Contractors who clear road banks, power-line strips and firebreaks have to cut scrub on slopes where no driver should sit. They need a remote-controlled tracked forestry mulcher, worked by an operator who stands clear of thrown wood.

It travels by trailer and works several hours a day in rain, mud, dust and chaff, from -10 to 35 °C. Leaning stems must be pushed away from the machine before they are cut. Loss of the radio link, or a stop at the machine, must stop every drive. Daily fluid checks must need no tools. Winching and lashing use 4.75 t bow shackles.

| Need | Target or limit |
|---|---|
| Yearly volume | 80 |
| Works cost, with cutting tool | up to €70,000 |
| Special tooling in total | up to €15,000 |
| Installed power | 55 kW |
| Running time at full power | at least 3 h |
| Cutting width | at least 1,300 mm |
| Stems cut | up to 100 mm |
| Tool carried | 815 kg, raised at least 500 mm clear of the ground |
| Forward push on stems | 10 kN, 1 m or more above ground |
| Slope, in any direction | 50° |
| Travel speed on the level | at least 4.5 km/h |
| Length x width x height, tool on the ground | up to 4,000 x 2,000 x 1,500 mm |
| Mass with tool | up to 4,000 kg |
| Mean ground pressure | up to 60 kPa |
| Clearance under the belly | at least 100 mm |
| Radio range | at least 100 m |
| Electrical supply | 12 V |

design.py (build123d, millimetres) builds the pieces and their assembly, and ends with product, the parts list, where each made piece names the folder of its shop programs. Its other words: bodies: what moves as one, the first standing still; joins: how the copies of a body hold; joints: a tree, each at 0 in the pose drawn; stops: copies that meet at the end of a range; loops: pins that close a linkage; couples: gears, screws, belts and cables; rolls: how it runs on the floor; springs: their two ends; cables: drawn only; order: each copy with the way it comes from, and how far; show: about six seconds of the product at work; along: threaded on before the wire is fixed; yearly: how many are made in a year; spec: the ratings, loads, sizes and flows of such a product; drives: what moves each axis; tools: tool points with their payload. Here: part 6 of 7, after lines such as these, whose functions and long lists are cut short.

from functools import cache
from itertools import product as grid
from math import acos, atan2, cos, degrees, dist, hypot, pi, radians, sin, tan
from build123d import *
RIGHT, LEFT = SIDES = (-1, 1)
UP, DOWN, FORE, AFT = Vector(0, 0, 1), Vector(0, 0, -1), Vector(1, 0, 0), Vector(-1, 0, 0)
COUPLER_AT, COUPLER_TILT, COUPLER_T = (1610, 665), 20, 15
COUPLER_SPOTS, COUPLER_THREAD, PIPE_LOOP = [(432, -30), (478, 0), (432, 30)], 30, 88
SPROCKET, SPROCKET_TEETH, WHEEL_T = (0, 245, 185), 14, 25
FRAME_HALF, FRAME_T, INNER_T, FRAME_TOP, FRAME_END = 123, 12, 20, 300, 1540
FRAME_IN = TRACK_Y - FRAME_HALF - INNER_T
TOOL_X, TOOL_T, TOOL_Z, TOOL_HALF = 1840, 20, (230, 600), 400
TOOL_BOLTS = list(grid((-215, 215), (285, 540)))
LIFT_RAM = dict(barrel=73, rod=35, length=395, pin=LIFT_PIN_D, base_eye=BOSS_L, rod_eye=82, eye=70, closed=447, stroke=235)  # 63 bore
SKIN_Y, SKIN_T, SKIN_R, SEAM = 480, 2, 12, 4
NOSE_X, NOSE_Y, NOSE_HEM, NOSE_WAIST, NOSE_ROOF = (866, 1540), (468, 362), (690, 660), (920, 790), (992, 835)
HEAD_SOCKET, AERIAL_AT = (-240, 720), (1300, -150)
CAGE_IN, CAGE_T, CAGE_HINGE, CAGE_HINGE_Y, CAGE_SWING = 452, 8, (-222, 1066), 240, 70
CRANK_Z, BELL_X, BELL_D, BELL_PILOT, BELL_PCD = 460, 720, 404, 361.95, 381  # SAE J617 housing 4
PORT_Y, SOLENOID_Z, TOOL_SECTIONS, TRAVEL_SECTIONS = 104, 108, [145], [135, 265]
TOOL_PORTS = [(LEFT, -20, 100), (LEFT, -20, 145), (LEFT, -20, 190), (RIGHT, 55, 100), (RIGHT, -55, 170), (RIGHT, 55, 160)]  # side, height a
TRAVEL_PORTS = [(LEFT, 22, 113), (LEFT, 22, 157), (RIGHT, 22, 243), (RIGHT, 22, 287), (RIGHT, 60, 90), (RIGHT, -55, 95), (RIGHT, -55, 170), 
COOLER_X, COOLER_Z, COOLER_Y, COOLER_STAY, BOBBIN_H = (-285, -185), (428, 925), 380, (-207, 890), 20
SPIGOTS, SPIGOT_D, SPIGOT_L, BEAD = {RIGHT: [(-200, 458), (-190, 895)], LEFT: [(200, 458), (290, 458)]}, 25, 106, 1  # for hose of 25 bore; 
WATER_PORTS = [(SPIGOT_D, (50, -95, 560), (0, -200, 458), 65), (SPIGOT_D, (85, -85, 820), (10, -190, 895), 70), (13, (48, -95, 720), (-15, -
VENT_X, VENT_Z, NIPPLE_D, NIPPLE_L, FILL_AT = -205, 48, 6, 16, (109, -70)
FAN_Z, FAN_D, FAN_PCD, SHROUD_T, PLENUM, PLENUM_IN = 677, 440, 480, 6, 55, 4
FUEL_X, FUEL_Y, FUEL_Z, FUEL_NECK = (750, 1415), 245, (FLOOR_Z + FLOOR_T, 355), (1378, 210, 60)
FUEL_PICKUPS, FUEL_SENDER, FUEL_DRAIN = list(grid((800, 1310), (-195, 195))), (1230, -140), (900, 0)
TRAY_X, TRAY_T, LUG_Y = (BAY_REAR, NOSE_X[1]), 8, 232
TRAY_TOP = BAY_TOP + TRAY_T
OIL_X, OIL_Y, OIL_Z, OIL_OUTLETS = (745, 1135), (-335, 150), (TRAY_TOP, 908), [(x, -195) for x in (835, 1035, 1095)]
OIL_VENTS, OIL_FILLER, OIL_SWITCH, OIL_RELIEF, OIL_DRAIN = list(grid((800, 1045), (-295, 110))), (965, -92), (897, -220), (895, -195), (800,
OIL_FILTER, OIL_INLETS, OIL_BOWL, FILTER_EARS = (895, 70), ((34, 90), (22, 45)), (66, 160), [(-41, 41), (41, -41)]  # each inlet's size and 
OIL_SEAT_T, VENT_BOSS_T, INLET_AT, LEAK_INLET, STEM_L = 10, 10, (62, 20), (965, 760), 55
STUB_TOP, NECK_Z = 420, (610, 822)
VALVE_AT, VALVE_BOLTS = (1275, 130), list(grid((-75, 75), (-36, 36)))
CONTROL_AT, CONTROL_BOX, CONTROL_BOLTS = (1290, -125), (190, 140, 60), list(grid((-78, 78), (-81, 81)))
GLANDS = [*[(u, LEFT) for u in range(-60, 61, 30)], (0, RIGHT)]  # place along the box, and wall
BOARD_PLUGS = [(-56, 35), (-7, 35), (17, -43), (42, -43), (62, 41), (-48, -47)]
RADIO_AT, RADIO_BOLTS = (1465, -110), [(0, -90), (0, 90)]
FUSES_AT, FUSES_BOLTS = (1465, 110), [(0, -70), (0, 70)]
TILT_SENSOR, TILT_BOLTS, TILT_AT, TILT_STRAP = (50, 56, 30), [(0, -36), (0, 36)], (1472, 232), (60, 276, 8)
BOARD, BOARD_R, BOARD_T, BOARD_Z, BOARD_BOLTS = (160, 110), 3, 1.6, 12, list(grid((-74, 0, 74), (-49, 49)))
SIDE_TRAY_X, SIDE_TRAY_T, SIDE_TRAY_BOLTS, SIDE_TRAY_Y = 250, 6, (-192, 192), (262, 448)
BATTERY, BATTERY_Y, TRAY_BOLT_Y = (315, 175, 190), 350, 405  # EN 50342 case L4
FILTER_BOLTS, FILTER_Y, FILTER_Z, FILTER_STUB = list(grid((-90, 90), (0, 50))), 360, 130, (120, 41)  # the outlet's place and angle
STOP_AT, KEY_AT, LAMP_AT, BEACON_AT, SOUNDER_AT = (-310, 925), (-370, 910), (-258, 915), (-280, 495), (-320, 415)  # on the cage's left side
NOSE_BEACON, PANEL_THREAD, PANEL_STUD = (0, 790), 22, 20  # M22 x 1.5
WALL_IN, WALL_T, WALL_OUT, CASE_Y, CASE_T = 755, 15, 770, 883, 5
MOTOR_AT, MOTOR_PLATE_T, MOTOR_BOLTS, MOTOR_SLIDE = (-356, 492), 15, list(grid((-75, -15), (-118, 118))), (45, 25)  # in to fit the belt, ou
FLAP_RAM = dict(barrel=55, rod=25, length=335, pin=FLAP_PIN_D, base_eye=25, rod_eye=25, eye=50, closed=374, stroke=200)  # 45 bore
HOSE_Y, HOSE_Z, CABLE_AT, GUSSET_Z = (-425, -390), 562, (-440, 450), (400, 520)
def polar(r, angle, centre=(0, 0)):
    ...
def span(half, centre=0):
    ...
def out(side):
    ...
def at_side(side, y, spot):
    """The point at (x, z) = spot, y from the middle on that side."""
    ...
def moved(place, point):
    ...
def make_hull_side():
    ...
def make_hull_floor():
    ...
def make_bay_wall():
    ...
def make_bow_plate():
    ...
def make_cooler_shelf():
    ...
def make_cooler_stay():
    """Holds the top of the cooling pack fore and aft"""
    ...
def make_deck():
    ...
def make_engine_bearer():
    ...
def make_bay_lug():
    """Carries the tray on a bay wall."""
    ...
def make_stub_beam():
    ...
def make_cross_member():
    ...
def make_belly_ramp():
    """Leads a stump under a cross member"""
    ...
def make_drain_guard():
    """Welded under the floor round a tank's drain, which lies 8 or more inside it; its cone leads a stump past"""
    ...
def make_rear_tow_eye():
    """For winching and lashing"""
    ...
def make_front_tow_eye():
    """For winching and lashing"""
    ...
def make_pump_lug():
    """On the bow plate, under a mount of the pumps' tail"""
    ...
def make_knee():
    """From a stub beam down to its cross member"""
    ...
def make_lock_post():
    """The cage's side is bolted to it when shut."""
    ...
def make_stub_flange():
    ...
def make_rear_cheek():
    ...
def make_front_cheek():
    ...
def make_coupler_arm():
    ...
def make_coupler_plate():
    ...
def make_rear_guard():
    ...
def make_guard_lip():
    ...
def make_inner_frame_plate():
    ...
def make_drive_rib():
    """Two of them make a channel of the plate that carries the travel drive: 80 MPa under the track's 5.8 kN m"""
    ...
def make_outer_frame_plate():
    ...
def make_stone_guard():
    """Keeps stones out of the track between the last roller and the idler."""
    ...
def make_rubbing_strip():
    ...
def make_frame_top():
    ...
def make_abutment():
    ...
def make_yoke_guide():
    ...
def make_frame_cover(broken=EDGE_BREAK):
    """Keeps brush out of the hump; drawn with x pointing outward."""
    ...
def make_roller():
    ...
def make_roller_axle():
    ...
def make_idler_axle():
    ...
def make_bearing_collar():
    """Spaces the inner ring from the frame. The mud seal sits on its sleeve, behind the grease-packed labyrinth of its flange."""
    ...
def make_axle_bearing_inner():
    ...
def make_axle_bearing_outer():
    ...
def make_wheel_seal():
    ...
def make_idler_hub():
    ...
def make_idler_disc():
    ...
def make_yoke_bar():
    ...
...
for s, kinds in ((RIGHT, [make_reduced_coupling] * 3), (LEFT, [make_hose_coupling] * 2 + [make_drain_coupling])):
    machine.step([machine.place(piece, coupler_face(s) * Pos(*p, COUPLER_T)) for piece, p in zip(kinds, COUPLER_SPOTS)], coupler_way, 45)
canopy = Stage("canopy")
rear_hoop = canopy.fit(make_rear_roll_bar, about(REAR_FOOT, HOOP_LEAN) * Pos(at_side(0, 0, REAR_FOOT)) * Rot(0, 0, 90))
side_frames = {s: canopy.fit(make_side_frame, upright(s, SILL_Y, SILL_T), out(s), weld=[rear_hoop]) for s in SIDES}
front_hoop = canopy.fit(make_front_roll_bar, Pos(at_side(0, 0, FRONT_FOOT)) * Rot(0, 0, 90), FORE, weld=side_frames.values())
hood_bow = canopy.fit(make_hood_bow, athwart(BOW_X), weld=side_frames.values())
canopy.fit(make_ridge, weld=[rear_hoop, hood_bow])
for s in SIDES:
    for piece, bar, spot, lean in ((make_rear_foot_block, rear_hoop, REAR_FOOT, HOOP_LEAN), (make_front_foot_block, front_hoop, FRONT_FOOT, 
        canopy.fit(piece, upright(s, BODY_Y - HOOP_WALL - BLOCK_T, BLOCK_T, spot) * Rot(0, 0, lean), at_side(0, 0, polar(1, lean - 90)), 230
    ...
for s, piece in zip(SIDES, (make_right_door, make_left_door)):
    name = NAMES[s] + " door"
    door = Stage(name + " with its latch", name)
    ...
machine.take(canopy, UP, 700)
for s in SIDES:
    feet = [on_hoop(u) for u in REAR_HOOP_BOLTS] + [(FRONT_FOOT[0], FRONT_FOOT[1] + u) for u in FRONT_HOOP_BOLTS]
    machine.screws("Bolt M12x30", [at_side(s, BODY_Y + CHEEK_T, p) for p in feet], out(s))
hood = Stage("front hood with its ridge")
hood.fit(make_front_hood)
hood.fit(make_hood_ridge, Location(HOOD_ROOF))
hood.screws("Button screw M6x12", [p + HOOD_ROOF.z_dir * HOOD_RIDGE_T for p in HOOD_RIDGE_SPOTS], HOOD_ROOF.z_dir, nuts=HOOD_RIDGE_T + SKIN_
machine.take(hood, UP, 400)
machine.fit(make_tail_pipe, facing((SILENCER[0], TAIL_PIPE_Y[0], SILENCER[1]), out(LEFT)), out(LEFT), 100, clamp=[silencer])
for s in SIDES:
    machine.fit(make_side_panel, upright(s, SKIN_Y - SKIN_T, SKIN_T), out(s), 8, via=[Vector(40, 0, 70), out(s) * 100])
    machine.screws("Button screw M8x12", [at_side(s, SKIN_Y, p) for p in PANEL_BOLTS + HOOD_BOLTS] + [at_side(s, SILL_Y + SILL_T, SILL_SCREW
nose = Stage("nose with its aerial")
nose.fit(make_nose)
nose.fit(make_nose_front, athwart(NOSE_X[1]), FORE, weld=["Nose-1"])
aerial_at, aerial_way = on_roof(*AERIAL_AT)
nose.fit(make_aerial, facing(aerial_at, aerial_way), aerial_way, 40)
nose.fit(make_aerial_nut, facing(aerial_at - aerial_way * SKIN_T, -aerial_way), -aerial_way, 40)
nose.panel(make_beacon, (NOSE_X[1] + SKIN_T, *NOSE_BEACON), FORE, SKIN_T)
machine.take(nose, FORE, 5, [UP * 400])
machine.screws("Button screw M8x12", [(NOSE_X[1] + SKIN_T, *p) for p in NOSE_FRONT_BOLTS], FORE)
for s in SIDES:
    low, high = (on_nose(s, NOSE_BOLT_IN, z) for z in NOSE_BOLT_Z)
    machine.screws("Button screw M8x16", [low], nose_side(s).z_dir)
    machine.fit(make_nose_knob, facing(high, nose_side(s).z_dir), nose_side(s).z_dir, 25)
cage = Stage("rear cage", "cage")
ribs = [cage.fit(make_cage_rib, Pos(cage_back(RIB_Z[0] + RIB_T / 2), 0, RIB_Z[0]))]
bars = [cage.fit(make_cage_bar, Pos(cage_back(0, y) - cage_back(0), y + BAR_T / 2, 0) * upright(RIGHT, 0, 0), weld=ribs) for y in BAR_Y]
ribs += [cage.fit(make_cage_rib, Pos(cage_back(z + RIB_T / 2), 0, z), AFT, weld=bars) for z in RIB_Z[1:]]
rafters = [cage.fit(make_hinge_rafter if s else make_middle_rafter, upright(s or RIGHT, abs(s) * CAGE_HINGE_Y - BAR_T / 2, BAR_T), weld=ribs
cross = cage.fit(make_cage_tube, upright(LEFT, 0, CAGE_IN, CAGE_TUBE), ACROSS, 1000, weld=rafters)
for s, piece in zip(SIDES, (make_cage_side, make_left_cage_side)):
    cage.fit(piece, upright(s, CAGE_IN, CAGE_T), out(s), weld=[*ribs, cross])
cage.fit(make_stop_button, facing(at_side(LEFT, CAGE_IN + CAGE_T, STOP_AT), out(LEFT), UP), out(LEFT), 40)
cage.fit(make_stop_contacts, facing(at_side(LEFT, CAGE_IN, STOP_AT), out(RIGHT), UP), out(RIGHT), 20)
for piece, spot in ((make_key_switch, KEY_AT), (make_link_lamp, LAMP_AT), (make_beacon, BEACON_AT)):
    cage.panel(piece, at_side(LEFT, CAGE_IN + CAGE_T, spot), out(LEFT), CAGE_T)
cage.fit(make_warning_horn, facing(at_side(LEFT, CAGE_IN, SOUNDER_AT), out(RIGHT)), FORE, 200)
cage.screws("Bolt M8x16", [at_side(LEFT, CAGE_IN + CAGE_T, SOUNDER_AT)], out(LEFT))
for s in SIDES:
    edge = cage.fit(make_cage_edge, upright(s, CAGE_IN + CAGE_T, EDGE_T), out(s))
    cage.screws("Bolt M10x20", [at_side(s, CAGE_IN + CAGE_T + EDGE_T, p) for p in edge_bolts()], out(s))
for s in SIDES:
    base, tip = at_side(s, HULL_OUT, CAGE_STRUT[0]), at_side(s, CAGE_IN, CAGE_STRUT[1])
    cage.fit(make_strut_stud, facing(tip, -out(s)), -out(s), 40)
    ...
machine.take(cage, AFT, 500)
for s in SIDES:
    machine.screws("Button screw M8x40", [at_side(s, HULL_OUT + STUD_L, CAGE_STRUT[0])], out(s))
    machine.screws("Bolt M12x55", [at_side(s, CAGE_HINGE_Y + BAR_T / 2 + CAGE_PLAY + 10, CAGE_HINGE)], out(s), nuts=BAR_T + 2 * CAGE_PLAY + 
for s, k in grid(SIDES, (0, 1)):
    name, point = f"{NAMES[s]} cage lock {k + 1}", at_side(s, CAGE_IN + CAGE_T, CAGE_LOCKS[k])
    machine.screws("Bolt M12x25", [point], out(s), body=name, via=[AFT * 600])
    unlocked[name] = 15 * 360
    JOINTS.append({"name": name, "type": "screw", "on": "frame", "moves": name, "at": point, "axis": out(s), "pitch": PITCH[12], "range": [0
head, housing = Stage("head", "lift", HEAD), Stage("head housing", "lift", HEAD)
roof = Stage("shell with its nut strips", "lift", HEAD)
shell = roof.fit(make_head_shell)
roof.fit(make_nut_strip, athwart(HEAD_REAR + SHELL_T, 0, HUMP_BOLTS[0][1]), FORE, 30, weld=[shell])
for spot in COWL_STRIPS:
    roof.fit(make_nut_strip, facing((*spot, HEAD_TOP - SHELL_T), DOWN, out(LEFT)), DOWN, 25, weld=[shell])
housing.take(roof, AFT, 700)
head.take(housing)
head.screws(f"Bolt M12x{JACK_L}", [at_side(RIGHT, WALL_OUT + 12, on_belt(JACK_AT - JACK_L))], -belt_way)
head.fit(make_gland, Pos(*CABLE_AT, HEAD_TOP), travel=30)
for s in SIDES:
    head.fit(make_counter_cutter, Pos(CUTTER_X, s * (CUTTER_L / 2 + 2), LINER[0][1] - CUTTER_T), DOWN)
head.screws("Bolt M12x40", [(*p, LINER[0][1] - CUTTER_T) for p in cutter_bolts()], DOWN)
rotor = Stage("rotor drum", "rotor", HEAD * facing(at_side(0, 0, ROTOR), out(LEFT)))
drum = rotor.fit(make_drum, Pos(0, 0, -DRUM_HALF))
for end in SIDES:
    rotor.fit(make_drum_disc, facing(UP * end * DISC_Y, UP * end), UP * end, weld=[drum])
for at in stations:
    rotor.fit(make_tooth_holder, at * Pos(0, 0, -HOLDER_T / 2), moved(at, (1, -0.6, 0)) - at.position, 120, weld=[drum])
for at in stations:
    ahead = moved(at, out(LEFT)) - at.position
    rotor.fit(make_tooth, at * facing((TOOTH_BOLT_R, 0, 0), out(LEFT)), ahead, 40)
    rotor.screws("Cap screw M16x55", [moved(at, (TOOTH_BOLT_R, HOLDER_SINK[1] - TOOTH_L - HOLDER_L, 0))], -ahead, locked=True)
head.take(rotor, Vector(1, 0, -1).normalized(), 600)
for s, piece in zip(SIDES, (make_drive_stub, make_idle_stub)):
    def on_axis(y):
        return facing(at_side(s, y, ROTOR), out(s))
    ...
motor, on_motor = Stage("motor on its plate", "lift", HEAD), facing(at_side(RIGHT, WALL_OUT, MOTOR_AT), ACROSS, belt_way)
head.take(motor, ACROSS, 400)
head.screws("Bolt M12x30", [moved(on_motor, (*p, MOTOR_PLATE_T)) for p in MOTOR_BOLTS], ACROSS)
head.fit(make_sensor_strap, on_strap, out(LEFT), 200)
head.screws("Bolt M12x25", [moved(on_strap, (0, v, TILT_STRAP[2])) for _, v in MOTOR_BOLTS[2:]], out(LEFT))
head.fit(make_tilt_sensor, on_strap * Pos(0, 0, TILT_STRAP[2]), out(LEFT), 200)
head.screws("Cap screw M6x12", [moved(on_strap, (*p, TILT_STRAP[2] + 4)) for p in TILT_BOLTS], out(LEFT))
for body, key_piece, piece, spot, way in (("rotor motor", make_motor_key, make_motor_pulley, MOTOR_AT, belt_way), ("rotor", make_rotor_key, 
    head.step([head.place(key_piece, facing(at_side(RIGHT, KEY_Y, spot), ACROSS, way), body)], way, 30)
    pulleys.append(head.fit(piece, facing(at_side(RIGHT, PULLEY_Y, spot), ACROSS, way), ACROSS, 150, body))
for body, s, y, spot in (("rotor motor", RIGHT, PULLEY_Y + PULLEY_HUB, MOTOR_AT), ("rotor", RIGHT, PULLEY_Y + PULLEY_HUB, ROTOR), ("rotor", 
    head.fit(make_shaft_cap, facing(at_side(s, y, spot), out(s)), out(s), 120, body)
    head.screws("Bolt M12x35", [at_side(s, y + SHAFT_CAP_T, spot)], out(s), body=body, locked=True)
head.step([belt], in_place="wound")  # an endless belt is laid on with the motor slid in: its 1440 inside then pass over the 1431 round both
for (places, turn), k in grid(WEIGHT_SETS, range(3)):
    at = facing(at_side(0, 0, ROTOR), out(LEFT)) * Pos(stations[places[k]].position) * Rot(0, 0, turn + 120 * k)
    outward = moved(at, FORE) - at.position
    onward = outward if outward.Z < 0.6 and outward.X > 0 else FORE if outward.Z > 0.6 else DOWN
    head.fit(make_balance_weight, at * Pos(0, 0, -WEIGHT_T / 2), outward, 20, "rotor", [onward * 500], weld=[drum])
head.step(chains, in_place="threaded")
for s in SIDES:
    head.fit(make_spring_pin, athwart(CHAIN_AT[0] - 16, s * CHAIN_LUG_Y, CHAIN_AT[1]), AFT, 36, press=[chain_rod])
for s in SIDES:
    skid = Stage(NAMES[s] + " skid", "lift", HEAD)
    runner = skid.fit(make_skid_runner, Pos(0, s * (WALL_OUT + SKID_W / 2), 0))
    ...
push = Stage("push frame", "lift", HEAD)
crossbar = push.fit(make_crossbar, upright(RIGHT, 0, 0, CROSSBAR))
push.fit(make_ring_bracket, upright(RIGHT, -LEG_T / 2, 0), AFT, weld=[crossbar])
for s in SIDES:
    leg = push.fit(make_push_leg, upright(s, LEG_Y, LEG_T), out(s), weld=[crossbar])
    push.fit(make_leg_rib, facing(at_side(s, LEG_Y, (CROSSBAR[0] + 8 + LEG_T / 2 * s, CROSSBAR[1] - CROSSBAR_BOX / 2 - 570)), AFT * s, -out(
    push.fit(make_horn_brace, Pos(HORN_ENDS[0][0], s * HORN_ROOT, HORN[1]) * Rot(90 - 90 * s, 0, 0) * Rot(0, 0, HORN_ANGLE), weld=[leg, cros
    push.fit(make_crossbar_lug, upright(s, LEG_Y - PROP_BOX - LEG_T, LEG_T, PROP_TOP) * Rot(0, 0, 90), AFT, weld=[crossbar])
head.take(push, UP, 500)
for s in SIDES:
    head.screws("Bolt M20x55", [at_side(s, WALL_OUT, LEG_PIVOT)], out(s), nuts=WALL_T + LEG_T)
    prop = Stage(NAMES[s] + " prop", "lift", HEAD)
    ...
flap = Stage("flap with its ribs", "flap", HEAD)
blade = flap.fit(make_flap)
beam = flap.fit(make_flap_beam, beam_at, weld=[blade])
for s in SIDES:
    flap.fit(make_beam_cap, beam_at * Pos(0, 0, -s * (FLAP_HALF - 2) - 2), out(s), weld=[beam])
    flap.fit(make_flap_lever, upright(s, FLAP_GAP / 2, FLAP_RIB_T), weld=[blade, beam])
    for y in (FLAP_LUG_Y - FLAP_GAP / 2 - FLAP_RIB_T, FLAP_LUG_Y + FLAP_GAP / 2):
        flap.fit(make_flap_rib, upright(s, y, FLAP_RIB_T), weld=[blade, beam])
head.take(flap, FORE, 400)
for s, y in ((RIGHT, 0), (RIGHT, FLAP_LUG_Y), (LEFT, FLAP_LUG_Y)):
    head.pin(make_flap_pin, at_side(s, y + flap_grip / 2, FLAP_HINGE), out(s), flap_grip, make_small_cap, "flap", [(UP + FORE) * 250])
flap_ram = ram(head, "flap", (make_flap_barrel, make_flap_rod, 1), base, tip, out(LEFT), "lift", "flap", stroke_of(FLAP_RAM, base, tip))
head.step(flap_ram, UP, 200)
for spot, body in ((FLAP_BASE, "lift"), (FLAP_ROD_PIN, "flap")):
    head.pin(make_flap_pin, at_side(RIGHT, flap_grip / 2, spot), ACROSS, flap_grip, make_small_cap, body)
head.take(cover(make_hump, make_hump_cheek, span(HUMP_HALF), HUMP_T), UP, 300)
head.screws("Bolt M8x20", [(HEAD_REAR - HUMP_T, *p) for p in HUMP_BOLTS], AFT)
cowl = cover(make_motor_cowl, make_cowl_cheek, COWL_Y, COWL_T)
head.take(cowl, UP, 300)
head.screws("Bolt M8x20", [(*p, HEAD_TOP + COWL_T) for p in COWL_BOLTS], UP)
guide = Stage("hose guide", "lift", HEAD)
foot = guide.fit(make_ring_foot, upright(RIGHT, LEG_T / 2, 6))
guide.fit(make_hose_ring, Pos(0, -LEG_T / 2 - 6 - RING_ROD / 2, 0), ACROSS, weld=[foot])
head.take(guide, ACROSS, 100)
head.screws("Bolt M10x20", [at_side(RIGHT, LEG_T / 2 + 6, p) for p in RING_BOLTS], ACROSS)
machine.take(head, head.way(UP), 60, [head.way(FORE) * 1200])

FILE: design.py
machine.screws("Bolt M20x40", [lift.point((TOOL_X, *p)) for p in TOOL_BOLTS], lift.way(AFT), body="lift")

# ---------------------------------------------------------------- hoses and cables

CABLES, HOSE, WIRE = [], "black rubber", "#303030 plastic"


def lay(d, finish, *corners, bodies=("frame",), radius=None):
    """A line along corners, each as round as its neighbours allow; the last bodies carry the last corners."""
    corners = [Vector(p) for p in corners]
    bodies = bodies[:1] * (len(corners) - len(bodies)) + bodies
    runs = [b - a for a, b in zip(corners, corners[1:])]
    halves = [0, *[radians(a.get_angle(b)) / 2 for a, b in zip(runs, runs[1:])], 0]
    fits = [0.98 * run.length / (tan(a) + tan(b) + 1e-9) for run, a, b in zip(runs, halves, halves[1:])]
    through = [[bodies[0], corners[0], runs[0].normalized()]]
    for k in range(1, len(runs)):
        a, b, half, r = runs[k - 1].normalized(), runs[k].normalized(), halves[k], min(radius or 3.6 * d, fits[k - 1], fits[k])
        arc = [(a * -r * tan(half), a), ((b - a).normalized() * r * (1 / cos(half) - 1), (a + b).normalized()), (b * r * tan(half), b)]
        through += [[bodies[k], corners[k] + shift, way] for shift, way in arc]
    CABLES.append({"d": d, "finish": finish, "through": through + [[bodies[-1], corners[-1], runs[-1].normalized()]]})


def on_head(*points):
    return [head.point(p) for p in points]


def pump_port(k, port):
    return Vector(pump_x[k] + port[2], port[0] * PORT_Y, CRANK_Z + port[1])


def coupling(side, k, along):
    return moved(coupler_face(side), (*COUPLER_SPOTS[k], along))

def ram_port(barrel, way, size, k):
    """A point clear of a cylinder's first or second port, and the port's mouth."""
    place = PLACES[barrel.rpartition("-")[0]][int(barrel.rpartition("-")[2]) - 1]
    return [moved(place, way * (size["barrel"] / 2 + reach) + UP * (70, size["length"] - 35)[k]) for reach in (75, 12)]


def valve_port(u, v, z=712):
    return Vector(VALVE_AT[0] + u, VALVE_AT[1] + v, z)


def gland(k, rise=0):
    """A point before a gland, where its cable turns."""
    u, side = GLANDS[k]
    return control.point((u, side * (CONTROL_BOX[1] / 2 + 62), GLAND_Z + rise))


def to_board(k):
    """The way in through a gland to a plug on the board."""
    (along, side), (u, v) = GLANDS[k], BOARD_PLUGS[k]
    inside = [(along, CONTROL_BOX[1] / 2 - 18, GLAND_Z), *[(u, v + 25, GLAND_Z + 10)] * (v < 0)] if side == LEFT else [(along, v + 20, GLAND_Z)]
    return [control.point(p) for p in (*inside, (u, v, BOARD_Z + 16))]


def socket(spot, v, high, rise=0):
    return Vector(spot[0], spot[1] + v, TRAY_TOP + high + 14 + rise)


TIP, HEEL, MOTOR_END = COUPLER_T + 177, COUPLER_T - COUPLING_END[1], FRAME_IN + INNER_T - 142
PORT_X, PORT_Z = span(21.2, SPROCKET[0]), span(21.2, SPROCKET[1])

# Crimped ends, elbows and clips are left off the hoses, and plugs off the cables
# Travel: to each motor a closed circuit of 12 bore, a case drain, and a pilot line whose 18 bar free the brake and whose 32 bar also shift the range
for s, ports, u in zip(SIDES, (TRAVEL_PORTS[2:4], TRAVEL_PORTS[:2]), (10, 28)):
    for port, inner, x, outer, drop in zip(ports, (178, 206), (870, 900), (322, 350), PORT_X[::-1]):
        p = pump_port(1, port)
        lay(22, HOSE, p, (p.X, s * inner, p.Z), (x, s * inner, p.Z), (x, s * outer, p.Z), (drop, s * outer, p.Z), (drop, s * outer, PORT_Z[1]), (drop, s * MOTOR_END, PORT_Z[1]))
    p = valve_port(u, -50)
    lay(8, HOSE, p, (p.X, 40, p.Z), (p.X, 40, 606), (p.X, s * 118, 604), (880, s * 118, 604), (830, s * 156, 630), (700, s * 156, 630), (640, s * 262, 560), (620, s * 262, 458),
        (PORT_X[0], s * 262, 458), (PORT_X[0], s * 262, PORT_Z[0]), (PORT_X[0], s * MOTOR_END, PORT_Z[0]))
for s, port in zip(SIDES, TRAVEL_PORTS[6:]):
    p = pump_port(1, port)
    lay(12, HOSE, (PORT_X[1], s * MOTOR_END, PORT_Z[0]), (PORT_X[1], s * 340, PORT_Z[0]), (850, s * 340, PORT_Z[0]), (850, s * 340, 415), (850, s * 228, 415), (p.X, s * 228, 415), (p.X, s * 150, 415), p)

# Rotor: a closed circuit of 19 bore from the pump to the left couplings, then in one spiral sleeve through the guide ring to the motor.
# The motor's case drains beside it through 12 bore, straight into the tank: 5 L/min lose 0.2 bar in warm oil and 0.9 at 20 C
for port, k, y in ((TOOL_PORTS[2], 0, 432), (TOOL_PORTS[1], 1, 478)):
    p = pump_port(0, port)
    lay(28, HOSE, p, (p.X, y, p.Z), (1120, y, 460), coupling(LEFT, k, -110), coupling(LEFT, k, HEEL))
p = at_side(LEFT, OIL_Y[1] + STEM_L, LEAK_INLET)
lay(20, HOSE, p, (p.X, 305, p.Z), (p.X - 8, 305, 468), (p.X - 8, 440, 468), (1120, 436, 505), coupling(LEFT, 2, -130), coupling(LEFT, 2, HEEL))
SLEEVE = [(1790, 450, 880), (1990, 510, 1170), (2120, 250, 1325), (2160, -30, 1320), *on_head((-320, -275, 1030), (-595, -420, 840), (-605, -405, 670))]
lay(60, "#9a9a96 plastic", *SLEEVE, bodies=("frame", *["lift"] * 6), radius=450)
sleeve_way, coupler_up = (Vector(SLEEVE[1]) - Vector(SLEEVE[0])).normalized(), coupler_way.cross(out(LEFT))
for d, k, u, v in ((28, 0, 9, -14), (28, 1, 5, 15), (20, 2, -18, -4)):
    tip, end = coupling(LEFT, k, TIP), Vector(SLEEVE[0]) + out(LEFT).cross(sleeve_way).normalized() * u + out(LEFT) * v
    lay(d, HOSE, tip, end - sleeve_way * ((end - tip).dot(coupler_up) / sleeve_way.dot(coupler_up)), end)
for y, drop, turn, across in zip(HOSE_Y, (-618, -596), (-497, -490), (26, -26)):
    x, z = on_belt(0, across)
    lay(28, HOSE, *on_head((drop, (y - 405) / 2, 670), (drop, y, HOSE_Z), (turn, y, HOSE_Z), (x, y, z), (x, 247 - WALL_OUT, z)), bodies=("lift",))
lay(20, HOSE, *on_head((-584, -420, 670), (-570, -410, HOSE_Z + 22), (-440, -407, HOSE_Z + 22), (MOTOR_AT[0], -440, HOSE_Z + 55), (MOTOR_AT[0], -620, HOSE_Z + 70), (MOTOR_AT[0], -620, MOTOR_AT[1] + 62)), bodies=("lift",))

# Lift and flap: from the valve block; the flap's lines end in steel pipes. The third coupling on the right is a spare, and shuts itself
for k, (z, y, u) in enumerate(((700, 318, 22), (725, 340, 46))):
    p, q = valve_port(-62, -25, z), valve_port(u, 50)
    for s, start in ((RIGHT, [p, (1168, p.Y, z), (1168, -y, z)]), (LEFT, [q, (q.X, y, q.Z), (1168, y, q.Z)])):
        on_barrel = [(1110, s * y, 350)] * k + ram_port(lift_rams[s][0], FORE, LIFT_RAM, k)  # the front port's hose runs along the barrel, under the arm's web
        lay(12, HOSE, *start, *on_barrel, bodies=("frame", *[NAMES[s] + " lift barrel"] * len(on_barrel)))
for k, (u, z, x, y) in enumerate(((-48, 634, 944, -432), (-28, 620, 924, -478))):
    p, stud = valve_port(u, -50), coupling(RIGHT, 2 - k, -165)
    low = stud - coupler_up * PIPE_LOOP
    joint, turn = (low + at_side(0, 0, polar(reach, 8)) for reach in (125, 175))
    lay(12, HOSE, p, (p.X, 40, p.Z), (p.X, 40, z), (x, 40, z), (x, -146, z), (x, -146, 450), (x, y, 450), (1300, y, 450), (turn.X, y, 435), turn, joint)
    lay(12, "chrome", joint, low, stud, coupling(RIGHT, 2 - k, HEEL))
    # The hose to the head rises beside the sleeve in a free arch, and is over 400 longer than the way across at the top of the lift
    lay(12, HOSE, coupling(RIGHT, 2 - k, TIP), coupling(RIGHT, 2 - k, TIP + 60), (1780, -490 - 16 * k, 950), (1930, -405 - 16 * k, 1160), (2100, -320 - 16 * k, 1165), (2185, -150 - 16 * k, 890),
        *ram_port(flap_ram[0], out(RIGHT), FLAP_RAM, k), bodies=("frame", "lift", "lift", "lift", "flap barrel", "flap barrel"), radius=100)

# Oil: each charge pump and the gear pump draws 27 L/min through a 19 bore of its own. The travel pumps' case drains through a 19 bore into the tool pump's,
# and that through 25 bores, the cooler and the filter into the tank; in the cold a check valve lets it straight into the tank, so that no case sees over 2 bar.
# The gear pump feeds the valve block, which returns through the filter's second inlet.
stems = [Vector(*spot, OIL_Z[0] - STEM_L) for spot in OIL_OUTLETS]
for stem, p in ((stems[0], pump_port(0, TOOL_PORTS[3])), (stems[1], pump_port(1, TRAVEL_PORTS[4])), (Vector(*OIL_RELIEF, stems[0].Z), pump_port(0, TOOL_PORTS[5]))):
    lay(28, HOSE, stem, (stem.X, stem.Y, p.Z), p)
lay(28, HOSE, (*OIL_DRAIN, stems[0].Z), (*OIL_DRAIN, FUEL_Z[0] + 37))
p = Vector(pump_x[2] + 65, -40, CRANK_Z)
lay(28, HOSE, stems[2], (stems[2].X, stems[2].Y, 520), (1270, stems[2].Y, 520), (p.X, stems[2].Y, p.Z), p)
p, q = pump_port(1, TRAVEL_PORTS[5]), pump_port(0, TOOL_PORTS[4])
lay(28, HOSE, p, (p.X, -170, p.Z), (q.X, -170, q.Z), q)
p, q = valve_port(50, -50), Vector(pump_x[2] + 65, 40, CRANK_Z)
lay(12, HOSE, q, (q.X, 72, q.Z), (1400, 72, 480), (1400, 60, 590), (p.X, 40, 620), (p.X, 40, p.Z), p)
inlets = [[filter_at + Vector(*polar(reach, turn), INLET_AT[1]) for reach in (before, INLET_AT[0])] for (_, turn), before in zip(OIL_INLETS, (220, 150))]
p = valve_port(-62, 38)
lay(14, HOSE, p, (1160, p.Y, p.Z), *inlets[1])
spigots = {(s, k): Vector(COOLER_X[1] + SPIGOT_L, *SPIGOTS[s][k]) for s in SIDES for k in (0, 1)}
p, q = pump_port(0, TOOL_PORTS[0]), spigots[LEFT, 0]
lay(34, HOSE, p, (p.X, 232, p.Z), (700, 232, q.Z), (60, 232, q.Z), q + FORE * 70, q)
q = spigots[LEFT, 1]
lay(34, HOSE, q, (790, q.Y, q.Z), (790, q.Y, 720), *inlets[0])
for z, u in ((690, -48), (710, -24)):  # to the fan, low along the crankcase
    p = valve_port(u, 50, z)
    lay(12, HOSE, p, (p.X, 243, z), (700, 243, z), (560, 215, z - 160), (-20, 215, z - 160), (-20, 42, z - 23))

# Coolant, air and fuel. Both radiator hoses have 25 bore; the radiator's top vents through 6 bore into the header tank, which fills the engine at its pump through 13
header_stem = header_at + Vector(*FILL_AT, -30)
for d, start, (_, root, aim, length) in zip((34, 34, 22), (spigots[RIGHT, 0], spigots[RIGHT, 1], header_stem), WATER_PORTS):
    lay(d, HOSE, start, aim, Vector(root) + (Vector(aim) - Vector(root)).normalized() * length)
p = header_at + Vector(-SHROUD_T - NIPPLE_L - 4, 0, VENT_Z)
lay(10, HOSE, (VENT_X, p.Y, COOLER_Z[1] + NIPPLE_L), (VENT_X, p.Y, p.Z), p)
lay(56, HOSE, *[(SIDE_TRAY_X - FILTER_STUB[0], *polar(r, 180 - FILTER_STUB[1], (FILTER_Y, tray_top + FILTER_Z))) for r in (110, 214)])
heads = [Vector(*spot, lid_z + 40) for spot in FUEL_PICKUPS]  # all four are joined to the engine's feed
for rear, front in zip(heads[:2], heads[2:]):
    lay(8, HOSE, front + AFT * 15, rear + FORE * 15)
lay(8, HOSE, heads[1] + out(RIGHT) * 15, (785, 140, 385), (785, -140, 385), heads[0] + out(LEFT) * 15)
lay(8, HOSE, heads[0] + UP * 10, (heads[0].X, heads[0].Y, 440), (760, -232, 440), (382, -232, 440), (382, -130, 440))
lay(8, HOSE, (FUEL_SENDER[0], FUEL_SENDER[1] - 13, lid_z + 38), (FUEL_SENDER[0], -175, lid_z + 38), (1200, -240, 430), (980, -240, 432), (760, -236, 455), (362, -236, 455), (362, -130, 455))  # return
lay(70, HOSE, (*FUEL_NECK[:2], STUB_TOP), (*FUEL_NECK[:2], NECK_Z[0]))  # filler hose; its clamped ends over the two stubs are left off

# Supply: battery 12 V 85 Ah and alternator 14 V 90 A. The plus pole's fuses lead to the 2 kW starter and the engine's controller (250 A, 50 mm2),
# the alternator (125 A, 25 mm2) and the fuse box (60 A, 16 mm2). Engine, hull and the box's earth bar return through the main switch on the minus pole,
# under the right door. The key switch draws in the fuse box's main relay: with the key out, nothing can be started by radio.
# The controller's board takes 12 V, 20 A from the fuse box and makes 5 V, 0.2 A for its processor and CAN.
# Two stop loops, one in the plus and one in the minus of their relays' coils, each run through a contact of the stop button and one of the receiver.
# Their force-guided relays stand in series before all drives, so that either cuts them: the pumps swash to zero, the spring brakes close and the
# engine's run line drops. The processor reads both loops, every relay's rest contact and the drivers' currents and faults, and keeps the relays out if one disagrees.
# Each driver switches both leads of its solenoid, 12 V 1.2 A. Horn (1 A), both beacons (0.5 A) and link lamp (0.05 A) have a fuse ahead of the relays and a transistor each:
# the horn sounds for 2 s before engine or rotor start, the beacons flash while the radio is in command, and the lamp shows its link.
# Each gland seals on one sheathed cable, which branches outside the box. Gland 1 (J2): left and right travel, forward and back, the rotor's pump and the engine's run line.
# Gland 2 (J3): lift up, down and float, flap open and shut, fan reverse, pilot pressure for brakes and range. Gland 3 (J4): the supply of receiver and both tilt sensors (12 V 0.7 A), CAN to receiver
# and engine and on to both tilt sensors, fuel sender, oil switch and rotor speed. Gland 4 (J6): the stop loops. Gland 5 (J1): supply. Gland 6 (J7): horn, beacons and lamp.
lay(12, "red plastic", plus + Vector(0, 22, 16), plus + Vector(0, 72, 16), (460, -210, 680), (460, -200, 538))
lay(10, "red plastic", (205, -180, 640), (240, -180, 640), (240, -230, 722), (290, plus.Y, 722), plus + Vector(-24, 0, 16))
lay(12, WIRE, minus + Vector(0, 22, 16), (minus.X, -200, 735), (minus.X, -115, 735))
earth_bolt = Vector(SIDE_TRAY_X + SIDE_TRAY_BOLTS[0], -TRAY_BOLT_Y, tray_top + 10)
lay(8, WIRE, minus + Vector(-24, 0, 16), (earth_bolt.X, minus.Y, minus.Z + 16), earth_bolt + UP * 80, earth_bolt)
lay(8, "red plastic", plus + Vector(24, 0, 16), plus + Vector(130, 0, 16), (700, -232, 640), (1365, -232, 640), (1365, 40, 640), (1365, 40, 810), socket(FUSES_AT, -14, 70, 55), socket(FUSES_AT, -14, 70))
lay(8, WIRE, minus + Vector(0, -22, 16), minus + Vector(0, -55, 16), (520, minus.Y - 55, minus.Z + 16), (700, -246, 642), (1385, -246, 642), (1385, 30, 642), (1385, 30, 780), (1385, 124, 830),
    socket(FUSES_AT, 14, 70, 70), socket(FUSES_AT, 14, 70))
lay(9, WIRE, socket(FUSES_AT, -42, 70), socket(FUSES_AT, -42, 70, 35), gland(4, 79), gland(4), *to_board(4))
lay(7, WIRE, socket(RADIO_AT, 0, 60), socket(RADIO_AT, 0, 60, 40), (1380, -40, 780), gland(3, 60), gland(3), *to_board(3))
contacts = at_side(LEFT, CAGE_IN - 26, STOP_AT) + UP * 16


def to_cage(drop, x):
    """The way aft along the right side, round the fan plate's corner and across behind it."""
    return [(1200, -355, 770 - drop), (720, -355, 770 - drop), (560, -310, 800 - drop), (-40, -360 - drop, 800 - drop), (-85, -385 - drop, 965 - drop), (x, -385 - drop, 965 - drop), (x, -300, 938), (x, 200, 938)]


lay(7, WIRE, socket(RADIO_AT, 0, 60) + FORE * 9, socket(RADIO_AT, 0, 60, 80) + FORE * 9, (1400, -240, 815), *to_cage(0, -162), (-245, 275, 965), (-250, contacts.Y, 964), contacts + UP * 23, contacts,
    bodies=("frame", "cage", "cage", "cage"))
# The warning loom: forward to the nose's beacon and the fuse box's main relay, aft to key switch, lamp, beacon and horn
front_splice, cage_splice, nose_splice = Vector(gland(5).X, -330, 750), Vector(-240, 402, 945), Vector(1412, 0, 838)
lay(8, WIRE, front_splice, gland(5), *to_board(5))
lay(8, WIRE, front_splice, *to_cage(12, -150), (-222, 290, 975), cage_splice, bodies=("frame", "cage", "cage"))
lay(6, WIRE, front_splice, (nose_splice.X, -280, nose_splice.Z), nose_splice)
lay(4, WIRE, nose_splice, (nose_splice.X, FUSES_AT[1] + 42, nose_splice.Z), socket(FUSES_AT, 42, 70, 45), socket(FUSES_AT, 42, 70))

p = Vector(NOSE_X[1] + SKIN_T - PANEL_STUD - 12, *NOSE_BEACON)
lay(4, WIRE, nose_splice, p + AFT * 50, p)
for spot, via in ((KEY_AT, [(-340, 398, 945)]), (LAMP_AT, []), (BEACON_AT, [(-275, 400, 880)])):
    p = at_side(LEFT, CAGE_IN + CAGE_T - PANEL_STUD - 12, spot)
    lay(4, WIRE, cage_splice, *via, p + ACROSS * 28, p, bodies=("cage",))
p = at_side(LEFT, CAGE_IN - 24, SOUNDER_AT) + UP * 40
lay(5, WIRE, cage_splice, (-290, 400, 880), p + UP * 100, p, bodies=("cage",))
# The aerial's lead, and the looms of pumps and valves; the first also carries the engine's run line
lay(5, WIRE, aerial_at - aerial_way * 14, aerial_at - aerial_way * 60, socket(RADIO_AT, -40, 60, 55), socket(RADIO_AT, -40, 60))
pump_splice = Vector(pump_x[0] + TOOL_SECTIONS[0] + 70, 0, 601)
lay(9, WIRE, pump_splice, gland(0, -110), gland(0), *to_board(0))
for x, s in [(pump_x[0] + TOOL_SECTIONS[0], LEFT), *grid([pump_x[1] + u for u in TRAVEL_SECTIONS], SIDES)]:
    x0 = x + 70 if x < pump_x[1] else x - 50
    lay(4, WIRE, (x0, 0, 601), (x0, s * 112, 596), (x, s * 112, CRANK_Z + SOLENOID_Z), (x, s * 90, CRANK_Z + SOLENOID_Z))
splice = Vector(VALVE_AT[0], VALVE_AT[1] - 70, 825)
lay(9, WIRE, splice, gland(1, 114), gland(1), *to_board(1))
for u, v in grid((-40, 0, 40), (-25, 25)):
    lay(4, WIRE, splice, valve_port(u, v, 825), valve_port(u, v, TRAY_TOP + 123))
lay(4, WIRE, splice, valve_port(75, -55, 825), valve_port(86, -10, 800), valve_port(86, 0, TRAY_TOP + 69))
lay(4, WIRE, (560, -150, 610), (585, -150, 610), (590, -215, 620), (700, -246, 628), (975, -246, 628), (975, -60, 622), pump_splice)
# The signal loom: to receiver, engine controller, fuel sender, oil switch and, by the head's socket, the rotor's speed sensor and the head's tilt sensor
signals = Vector(gland(2).X, -70, 814)
lay(9, WIRE, signals, gland(2, 95), gland(2), *to_board(2))
lay(7, WIRE, signals, socket(RADIO_AT, 40, 60, 67), socket(RADIO_AT, 40, 60))
lay(5, WIRE, (560, -150, 596), (598, -150, 596), (600, -215, 610), (700, -246, 619), (1190, -246, 619), (1190, 5, 619), (1190, 5, 790), signals)
lay(4, WIRE, (*FUEL_SENDER, lid_z + 46), (*FUEL_SENDER, 435), (1266, -135, 455), (1266, -135, 600), (1204, -70, 640), (1204, 0, 645), (1204, 0, 780), signals)
lay(4, WIRE, (OIL_SWITCH[0] + 13, OIL_SWITCH[1], OIL_Z[1] + 41), (980, OIL_SWITCH[1], OIL_Z[1] + 30), (1145, -70, 917), signals)
lay(6, WIRE, signals, (1300, -130, 780), (1400, -225, 765), (1450, *HEAD_SOCKET), (TRAY_X[1] - 14, *HEAD_SOCKET))
lay(9.5, WIRE, (TRAY_X[1] + 47, *HEAD_SOCKET), (1625, *HEAD_SOCKET), (1735, -232, 775), (1960, -200, 915), (2230, -90, 1090), (2225, -30, 1262), (2130, 230, 1275),
    *on_head((*CABLE_AT, 950), (*CABLE_AT, 520), (CABLE_AT[0], 370, 520), (CABLE_AT[0] + 20, 340, 520), (-310, -300, 500), *[at_side(RIGHT, WALL_OUT - v, on_belt(-45)) for v in (280, 235)]), bodies=("frame", *["lift"] * 12), radius=300)
# Tilt sensors: the carrier's is joined to the receiver's CAN, round the front of the fuse box; the head's branches off the head's cable and goes out beside its strap
lay(5, WIRE, socket(TILT_AT, 0, TILT_SENSOR[2]), socket(TILT_AT, 0, TILT_SENSOR[2], 35), (1520, 200, 752), (1520, RADIO_AT[1] + 40, 752), socket(RADIO_AT, 40, 60, 38) + FORE * 9, socket(RADIO_AT, 40, 60) + FORE * 9)
lay(5, WIRE, *on_head((*CABLE_AT, 590), *[at_side(LEFT, y, on_belt(u)) for u, y in ((70, 560), (70, 855), (MOTOR_BOLTS[2][0], 855), (MOTOR_BOLTS[2][0], WALL_OUT + TILT_STRAP[2] + TILT_SENSOR[2] + 14))]), bodies=("lift",))


if __name__ == "__main__":
    assembly = Compound(children=[
        *[at * make_hull_floor() for at in PLACES["Hull floor"]],  # Hull floor
        *[at * make_bay_wall() for at in PLACES["Bay wall"]],  # Bay wall
        *[at * make_bow_plate() for at in PLACES["Bow plate"]],  # Bow plate
        *[at * make_pump_lug() for at in PLACES["Pump lug"]],  # Pump lug
        *[at * make_front_tow_eye() for at in PLACES["Front tow eye"]],  # Front tow eye
        *[at * make_bay_lug() for at in PLACES["Bay lug"]],  # Bay lug
        *[at * make_hull_side() for at in PLACES["Hull side"]],  # Hull side
        *[at * make_cooler_shelf() for at in PLACES["Cooler shelf"]],  # Cooler shelf
        *[at * make_cross_member() for at in PLACES["Cross member"]],  # Cross member
        *[at * make_belly_ramp() for at in PLACES["Belly ramp"]],  # Belly ramp
        *[at * make_drain_guard() for at in PLACES["Drain guard"]],  # Drain guard
        *[at * make_rear_tow_eye() for at in PLACES["Rear tow eye"]],  # Rear tow eye
        *[at * make_cooler_stay() for at in PLACES["Cooler stay"]],  # Cooler stay
        *[at * make_lock_post() for at in PLACES["Lock post"]],  # Lock post
        *[at * make_engine_bearer() for at in PLACES["Engine bearer"]],  # Engine bearer
        *[at * make_stub_beam() for at in PLACES["Stub beam"]],  # Stub beam
        *[at * make_knee() for at in PLACES["Knee"]],  # Knee
        *[at * make_stub_flange() for at in PLACES["Stub flange"]],  # Stub flange
        *[at * make_deck() for at in PLACES["Deck"]],  # Deck
        *[at * make_rear_cheek() for at in PLACES["Rear cheek"]],  # Rear cheek
        *[at * make_front_cheek() for at in PLACES["Front cheek"]],  # Front cheek
        *[at * make_coupler_arm() for at in PLACES["Coupler arm"]],  # Coupler arm
        *[at * make_coupler_plate() for at in PLACES["Coupler plate"]],  # Coupler plate
        *[at * make_rear_guard() for at in PLACES["Rear guard"]],  # Rear guard
        *[at * make_guard_lip() for at in PLACES["Guard lip"]],  # Guard lip
        *[at * fastener("Bolt M16x40") for at in PLACES["Bolt M16x40"]],  # Bolt M16x40
        *[at * fastener("Nut M16") for at in PLACES["Nut M16"]],  # Nut M16
        *[at * fastener("Bolt M10x12") for at in PLACES["Bolt M10x12"]],  # Bolt M10x12
        *[at * make_cross_tube() for at in PLACES["Cross tube"]],  # Cross tube
        *[at * make_lift_arm() for at in PLACES["Lift arm"]],  # Lift arm
        *[at * make_pivot_boss() for at in PLACES["Pivot boss"]],  # Pivot boss
        *[at * make_arm_web() for at in PLACES["Arm web"]],  # Arm web
        *[at * make_tube_plug() for at in PLACES["Tube plug"]],  # Tube plug
        *[at * make_tool_plate() for at in PLACES["Tool plate"]],  # Tool plate
        *[at * make_pivot_bush() for at in PLACES["Pivot bush"]],  # Pivot bush
        *[at * make_lift_barrel() for at in PLACES["Lift barrel"]],  # Lift barrel
        *[at * make_lift_rod() for at in PLACES["Lift rod"]],  # Lift rod
        *[at * make_base_pin() for at in PLACES["Base pin"]],  # Base pin
        *[at * make_keeper() for at in PLACES["Keeper"]],  # Keeper
        *[at * fastener("Bolt M10x20") for at in PLACES["Bolt M10x20"]],  # Bolt M10x20
        *[at * make_hull_pin() for at in PLACES["Hull pin"]],  # Hull pin
        *[at * make_large_cap() for at in PLACES["Large cap"]],  # Large cap
        *[at * make_small_lock_washer() for at in PLACES["Small lock washer"]],  # Small lock washer
        *[at * fastener("Bolt M12x25") for at in PLACES["Bolt M12x25"]],  # Bolt M12x25
        *[at * make_arm_pin() for at in PLACES["Arm pin"]],  # Arm pin
        *[at * make_inner_frame_plate() for at in PLACES["Inner frame plate"]],  # Inner frame plate
        *[at * make_yoke_guide() for at in PLACES["Yoke guide"]],  # Yoke guide
        *[at * make_abutment() for at in PLACES["Abutment"]],  # Abutment
        *[at * make_outer_frame_plate() for at in PLACES["Outer frame plate"]],  # Outer frame plate
        *[at * make_frame_top() for at in PLACES["Frame top"]],  # Frame top
        *[at * make_drive_rib() for at in PLACES["Drive rib"]],  # Drive rib
        *[at * make_rubbing_strip() for at in PLACES["Rubbing strip"]],  # Rubbing strip
        *[at * make_stone_guard() for at in PLACES["Stone guard"]],  # Stone guard
        *[at * make_track_adjuster() for at in PLACES["Track adjuster"]],  # Track adjuster
        *[at * make_recoil_spring() for at in PLACES["Recoil spring"]],  # Recoil spring
        *[at * make_recoil_rod() for at in PLACES["Recoil rod"]],  # Recoil rod
        *[at * make_yoke_bridge() for at in PLACES["Yoke bridge"]],  # Yoke bridge
        *[at * make_yoke_bar() for at in PLACES["Yoke bar"]],  # Yoke bar
        *[at * fastener("Bolt M16x50") for at in PLACES["Bolt M16x50"]],  # Bolt M16x50
        *[at * make_idler_hub() for at in PLACES["Idler hub"]],  # Idler hub
        *[at * make_idler_disc() for at in PLACES["Idler disc"]],  # Idler disc
        *[at * make_idler_axle() for at in PLACES["Idler axle"]],  # Idler axle
        *[at * make_axle_bearing_inner() for at in PLACES["Axle bearing inner"]],  # Axle bearing inner
        *[at * make_axle_bearing_outer() for at in PLACES["Axle bearing outer"]],  # Axle bearing outer
        *[at * make_wheel_seal() for at in PLACES["Wheel seal"]],  # Wheel seal
        *[at * make_bearing_collar() for at in PLACES["Bearing collar"]],  # Bearing collar
        *[at * fastener("Cap screw M16x40") for at in PLACES["Cap screw M16x40"]],  # Cap screw M16x40
        *[at * make_travel_motor() for at in PLACES["Travel motor"]],  # Travel motor
        *[at * make_travel_hub() for at in PLACES["Travel hub"]],  # Travel hub
        *[at * fastener("Bolt M12x35") for at in PLACES["Bolt M12x35"]],  # Bolt M12x35
        *[at * make_sprocket() for at in PLACES["Sprocket"]],  # Sprocket
        *[at * fastener("Cap screw M12x45") for at in PLACES["Cap screw M12x45"]],  # Cap screw M12x45
        *[at * make_roller() for at in PLACES["Roller"]],  # Roller
        *[at * make_roller_axle() for at in PLACES["Roller axle"]],  # Roller axle
        *[at * make_frame_cover() for at in PLACES["Frame cover"]],  # Frame cover
        *[at * fastener("Bolt M10x16") for at in PLACES["Bolt M10x16"]],  # Bolt M10x16
        *[at * make_track() for at in PLACES["Track"]],  # Track
        *[at * make_fuel_lid() for at in PLACES["Fuel lid"]],  # Fuel lid
        *[at * make_fuel_stub() for at in PLACES["Fuel stub"]],  # Fuel stub
        *[at * make_tank_boss() for at in PLACES["Tank boss"]],  # Tank boss
        *[at * make_fuel_tub() for at in PLACES["Fuel tub"]],  # Fuel tub
        *[at * make_fuel_baffle() for at in PLACES["Fuel baffle"]],  # Fuel baffle
        *[at * make_fuel_side() for at in PLACES["Fuel side"]],  # Fuel side
        *[at * make_tank_foot() for at in PLACES["Tank foot"]],  # Tank foot
        *[at * make_fuel_sender() for at in PLACES["Fuel sender"]],  # Fuel sender
        *[at * make_fuel_pickup() for at in PLACES["Fuel pickup"]],  # Fuel pickup
        *[at * fastener("Bolt M8x12") for at in PLACES["Bolt M8x12"]],  # Bolt M8x12
        *[at * make_drain_plug() for at in PLACES["Drain plug"]],  # Drain plug
        *[at * make_drain_valve() for at in PLACES["Drain valve"]],  # Drain valve
        *[at * make_engine() for at in PLACES["Engine"]],  # Engine
        *[at * make_flywheel() for at in PLACES["Flywheel"]],  # Flywheel
        *[at * make_pump_coupling() for at in PLACES["Pump coupling"]],  # Pump coupling
        *[at * fastener("Cap screw M8x25") for at in PLACES["Cap screw M8x25"]],  # Cap screw M8x25
        *[at * make_pump_plate() for at in PLACES["Pump plate"]],  # Pump plate

        *[at * make_dowel() for at in PLACES["Dowel"]],  # Dowel
        *[at * fastener("Bolt M10x30") for at in PLACES["Bolt M10x30"]],  # Bolt M10x30
        *[at * make_tool_pump() for at in PLACES["Tool pump"]],  # Tool pump
        *[at * make_pump_shaft() for at in PLACES["Pump shaft"]],  # Pump shaft
        *[at * make_travel_pump() for at in PLACES["Travel pump"]],  # Travel pump
        *[at * make_gear_pump() for at in PLACES["Gear pump"]],  # Gear pump
        *[at * fastener("Bolt M10x35") for at in PLACES["Bolt M10x35"]],  # Bolt M10x35
        *[at * make_tail_bracket() for at in PLACES["Tail bracket"]],  # Tail bracket
        *[at * fastener("Bolt M10x25") for at in PLACES["Bolt M10x25"]],  # Bolt M10x25
        *[at * make_heat_shield() for at in PLACES["Heat shield"]],  # Heat shield
        *[at * fastener("Bolt M8x16") for at in PLACES["Bolt M8x16"]],  # Bolt M8x16
        *[at * make_silencer() for at in PLACES["Silencer"]],  # Silencer
        *[at * make_engine_mount() for at in PLACES["Engine mount"]],  # Engine mount
        *[at * make_tail_mount() for at in PLACES["Tail mount"]],  # Tail mount
        *[at * fastener("Bolt M12x30") for at in PLACES["Bolt M12x30"]],  # Bolt M12x30
        *[at * make_radiator() for at in PLACES["Radiator"]],  # Radiator
        *[at * make_oil_cooler() for at in PLACES["Oil cooler"]],  # Oil cooler
        *[at * make_fan_plate() for at in PLACES["Fan plate"]],  # Fan plate
        *[at * make_plenum_rim() for at in PLACES["Plenum rim"]],  # Plenum rim
        *[at * make_plenum_post() for at in PLACES["Plenum post"]],  # Plenum post
        *[at * make_intake_stub() for at in PLACES["Intake stub"]],  # Intake stub
        *[at * fastener("Bolt M8x80") for at in PLACES["Bolt M8x80"]],  # Bolt M8x80
        *[at * make_fan_motor() for at in PLACES["Fan motor"]],  # Fan motor
        *[at * make_fan_impeller() for at in PLACES["Fan impeller"]],  # Fan impeller
        *[at * fastener("Bolt M6x10") for at in PLACES["Bolt M6x10"]],  # Bolt M6x10
        *[at * make_header_tank() for at in PLACES["Header tank"]],  # Header tank
        *[at * make_pressure_cap() for at in PLACES["Pressure cap"]],  # Pressure cap
        *[at * make_radiator_screen() for at in PLACES["Radiator screen"]],  # Radiator screen
        *[at * make_chaff_mesh() for at in PLACES["Chaff mesh"]],  # Chaff mesh
        *[at * make_cooler_bobbin() for at in PLACES["Cooler bobbin"]],  # Cooler bobbin
        *[at * make_filter_tray() for at in PLACES["Filter tray"]],  # Filter tray
        *[at * make_air_filter() for at in PLACES["Air filter"]],  # Air filter
        *[at * make_intake_hose() for at in PLACES["Intake hose"]],  # Intake hose
        *[at * make_battery_tray() for at in PLACES["Battery tray"]],  # Battery tray
        *[at * make_battery() for at in PLACES["Battery"]],  # Battery
        *[at * make_pole_fuse() for at in PLACES["Pole fuse"]],  # Pole fuse
        *[at * make_pole_switch() for at in PLACES["Pole switch"]],  # Pole switch
        *[at * make_battery_strap() for at in PLACES["Battery strap"]],  # Battery strap
        *[at * make_fuel_neck() for at in PLACES["Fuel neck"]],  # Fuel neck
        *[at * make_tray() for at in PLACES["Tray"]],  # Tray
        *[at * make_filler_collar() for at in PLACES["Filler collar"]],  # Filler collar
        *[at * make_fuel_cap() for at in PLACES["Fuel cap"]],  # Fuel cap
        *[at * make_head_socket() for at in PLACES["Head socket"]],  # Head socket
        *[at * make_oil_lid() for at in PLACES["Oil lid"]],  # Oil lid
        *[at * make_filter_seat() for at in PLACES["Filter seat"]],  # Filter seat
        *[at * make_vent_boss() for at in PLACES["Vent boss"]],  # Vent boss
        *[at * make_oil_tub() for at in PLACES["Oil tub"]],  # Oil tub
        *[at * make_oil_baffle() for at in PLACES["Oil baffle"]],  # Oil baffle
        *[at * make_oil_side() for at in PLACES["Oil side"]],  # Oil side
        *[at * make_oil_return_side() for at in PLACES["Oil return side"]],  # Oil return side
        *[at * make_oil_switch() for at in PLACES["Oil switch"]],  # Oil switch
        *[at * make_case_relief() for at in PLACES["Case relief"]],  # Case relief
        *[at * make_suction_stem() for at in PLACES["Suction stem"]],  # Suction stem
        *[at * make_leak_stem() for at in PLACES["Leak stem"]],  # Leak stem
        *[at * make_oil_breather() for at in PLACES["Oil breather"]],  # Oil breather
        *[at * make_oil_filter() for at in PLACES["Oil filter"]],  # Oil filter
        *[at * make_oil_cap() for at in PLACES["Oil cap"]],  # Oil cap
        *[at * make_valve_block() for at in PLACES["Valve block"]],  # Valve block
        *[at * fastener("Cap screw M8x20") for at in PLACES["Cap screw M8x20"]],  # Cap screw M8x20
        *[at * make_bay_hatch() for at in PLACES["Bay hatch"]],  # Bay hatch
        *[at * make_control_box() for at in PLACES["Control box"]],  # Control box
        *[at * make_controller_board() for at in PLACES["Controller board"]],  # Controller board
        *[at * fastener("Cap screw M3x8") for at in PLACES["Cap screw M3x8"]],  # Cap screw M3x8
        *[at * make_gland() for at in PLACES["Gland"]],  # Gland
        *[at * make_control_lid() for at in PLACES["Control lid"]],  # Control lid
        *[at * fastener("Cap screw M4x12") for at in PLACES["Cap screw M4x12"]],  # Cap screw M4x12
        *[at * make_radio_receiver() for at in PLACES["Radio receiver"]],  # Radio receiver
        *[at * make_fuse_box() for at in PLACES["Fuse box"]],  # Fuse box
        *[at * make_tilt_sensor() for at in PLACES["Tilt sensor"]],  # Tilt sensor
        *[at * fastener("Cap screw M6x12") for at in PLACES["Cap screw M6x12"]],  # Cap screw M6x12
        *[at * make_reduced_coupling() for at in PLACES["Reduced coupling"]],  # Reduced coupling
        *[at * make_hose_coupling() for at in PLACES["Hose coupling"]],  # Hose coupling
        *[at * make_drain_coupling() for at in PLACES["Drain coupling"]],  # Drain coupling
        *[at * make_rear_roll_bar() for at in PLACES["Rear roll bar"]],  # Rear roll bar
        *[at * make_side_frame() for at in PLACES["Side frame"]],  # Side frame
        *[at * make_front_roll_bar() for at in PLACES["Front roll bar"]],  # Front roll bar
        *[at * make_hood_bow() for at in PLACES["Hood bow"]],  # Hood bow
        *[at * make_ridge() for at in PLACES["Ridge"]],  # Ridge
        *[at * make_rear_foot_block() for at in PLACES["Rear foot block"]],  # Rear foot block
        *[at * make_front_foot_block() for at in PLACES["Front foot block"]],  # Front foot block
        *[at * make_frame_lug() for at in PLACES["Frame lug"]],  # Frame lug
        *[at * make_hinge_lug() for at in PLACES["Hinge lug"]],  # Hinge lug
        *[at * make_nose_tab() for at in PLACES["Nose tab"]],  # Nose tab
        *[at * make_weld_nut() for at in PLACES["Weld nut"]],  # Weld nut
        *[at * make_right_door() for at in PLACES["Right door"]],  # Right door
        *[at * make_door_lug() for at in PLACES["Door lug"]],  # Door lug
        *[at * make_latch_cup() for at in PLACES["Latch cup"]],  # Latch cup
        *[at * make_latch_handle() for at in PLACES["Latch handle"]],  # Latch handle
        *[at * make_strut_stud() for at in PLACES["Strut stud"]],  # Strut stud
        *[at * make_latch_tongue() for at in PLACES["Latch tongue"]],  # Latch tongue
        *[at * fastener("Button screw M6x10") for at in PLACES["Button screw M6x10"]],  # Button screw M6x10
        *[at * make_hinge_fixed() for at in PLACES["Hinge fixed"]],  # Hinge fixed
        *[at * make_hinge_leaf() for at in PLACES["Hinge leaf"]],  # Hinge leaf
        *[at * fastener("Button screw M6x12") for at in PLACES["Button screw M6x12"]],  # Button screw M6x12
        *[at * fastener("Nut M6") for at in PLACES["Nut M6"]],  # Nut M6
        *[at * make_door_strut_tube() for at in PLACES["Door strut tube"]],  # Door strut tube
        *[at * make_door_strut_rod() for at in PLACES["Door strut rod"]],  # Door strut rod
        *[at * fastener("Button screw M8x40") for at in PLACES["Button screw M8x40"]],  # Button screw M8x40
        *[at * make_left_door() for at in PLACES["Left door"]],  # Left door
        *[at * make_front_hood() for at in PLACES["Front hood"]],  # Front hood
        *[at * make_hood_ridge() for at in PLACES["Hood ridge"]],  # Hood ridge
        *[at * make_tail_pipe() for at in PLACES["Tail pipe"]],  # Tail pipe
        *[at * make_side_panel() for at in PLACES["Side panel"]],  # Side panel
        *[at * fastener("Button screw M8x12") for at in PLACES["Button screw M8x12"]],  # Button screw M8x12
        *[at * make_nose() for at in PLACES["Nose"]],  # Nose
        *[at * make_nose_front() for at in PLACES["Nose front"]],  # Nose front
        *[at * make_aerial() for at in PLACES["Aerial"]],  # Aerial
        *[at * make_aerial_nut() for at in PLACES["Aerial nut"]],  # Aerial nut
        *[at * make_beacon() for at in PLACES["Beacon"]],  # Beacon
        *[at * make_panel_nut() for at in PLACES["Panel nut"]],  # Panel nut
        *[at * fastener("Button screw M8x16") for at in PLACES["Button screw M8x16"]],  # Button screw M8x16
        *[at * make_nose_knob() for at in PLACES["Nose knob"]],  # Nose knob
        *[at * make_cage_rib() for at in PLACES["Cage rib"]],  # Cage rib
        *[at * make_cage_bar() for at in PLACES["Cage bar"]],  # Cage bar
        *[at * make_hinge_rafter() for at in PLACES["Hinge rafter"]],  # Hinge rafter
        *[at * make_middle_rafter() for at in PLACES["Middle rafter"]],  # Middle rafter
        *[at * make_cage_tube() for at in PLACES["Cage tube"]],  # Cage tube
        *[at * make_cage_side() for at in PLACES["Cage side"]],  # Cage side
        *[at * make_left_cage_side() for at in PLACES["Left cage side"]],  # Left cage side
        *[at * make_stop_button() for at in PLACES["Stop button"]],  # Stop button
        *[at * make_stop_contacts() for at in PLACES["Stop contacts"]],  # Stop contacts
        *[at * make_key_switch() for at in PLACES["Key switch"]],  # Key switch
        *[at * make_link_lamp() for at in PLACES["Link lamp"]],  # Link lamp
        *[at * make_warning_horn() for at in PLACES["Warning horn"]],  # Warning horn
        *[at * make_cage_edge() for at in PLACES["Cage edge"]],  # Cage edge
        *[at * make_cage_strut_tube() for at in PLACES["Cage strut tube"]],  # Cage strut tube
        *[at * make_cage_strut_rod() for at in PLACES["Cage strut rod"]],  # Cage strut rod
        *[at * fastener("Bolt M12x55") for at in PLACES["Bolt M12x55"]],  # Bolt M12x55
        *[at * fastener("Nut M12") for at in PLACES["Nut M12"]],  # Nut M12
        *[at * make_head_liner() for at in PLACES["Head liner"]],  # Head liner
        *[at * make_cutter_bar() for at in PLACES["Cutter bar"]],  # Cutter bar
        *[at * make_breaker_bar() for at in PLACES["Breaker bar"]],  # Breaker bar
        *[at * make_chain_lug() for at in PLACES["Chain lug"]],  # Chain lug
        *[at * make_chain_hanger() for at in PLACES["Chain hanger"]],  # Chain hanger
        *[at * make_head_shell() for at in PLACES["Head shell"]],  # Head shell
        *[at * make_nut_strip() for at in PLACES["Nut strip"]],  # Nut strip
        *[at * make_brow() for at in PLACES["Brow"]],  # Brow
        *[at * make_head_wall() for at in PLACES["Head wall"]],  # Head wall
        *[at * make_wrap_ring() for at in PLACES["Wrap ring"]],  # Wrap ring
        *[at * make_prop_lug() for at in PLACES["Prop lug"]],  # Prop lug
        *[at * make_frame_rest() for at in PLACES["Frame rest"]],  # Frame rest
        *[at * make_flap_lug() for at in PLACES["Flap lug"]],  # Flap lug
        *[at * make_ram_lug() for at in PLACES["Ram lug"]],  # Ram lug
        *[at * make_case_post() for at in PLACES["Case post"]],  # Case post
        *[at * make_upper_case_rim() for at in PLACES["Upper case rim"]],  # Upper case rim
        *[at * make_lower_case_rim() for at in PLACES["Lower case rim"]],  # Lower case rim
        *[at * make_jack_block() for at in PLACES["Jack block"]],  # Jack block
        *[at * make_hook_rib() for at in PLACES["Hook rib"]],  # Hook rib
        *[at * make_head_plate() for at in PLACES["Head plate"]],  # Head plate
        *[at * make_mount_gusset() for at in PLACES["Mount gusset"]],  # Mount gusset
        *[at * fastener("Bolt M12x110") for at in PLACES["Bolt M12x110"]],  # Bolt M12x110
        *[at * make_counter_cutter() for at in PLACES["Counter cutter"]],  # Counter cutter
        *[at * fastener("Bolt M12x40") for at in PLACES["Bolt M12x40"]],  # Bolt M12x40
        *[at * make_drum() for at in PLACES["Drum"]],  # Drum
        *[at * make_drum_disc() for at in PLACES["Drum disc"]],  # Drum disc
        *[at * make_tooth_holder() for at in PLACES["Tooth holder"]],  # Tooth holder
        *[at * make_tooth() for at in PLACES["Tooth"]],  # Tooth
        *[at * make_large_lock_washer() for at in PLACES["Large lock washer"]],  # Large lock washer
        *[at * fastener("Cap screw M16x55") for at in PLACES["Cap screw M16x55"]],  # Cap screw M16x55
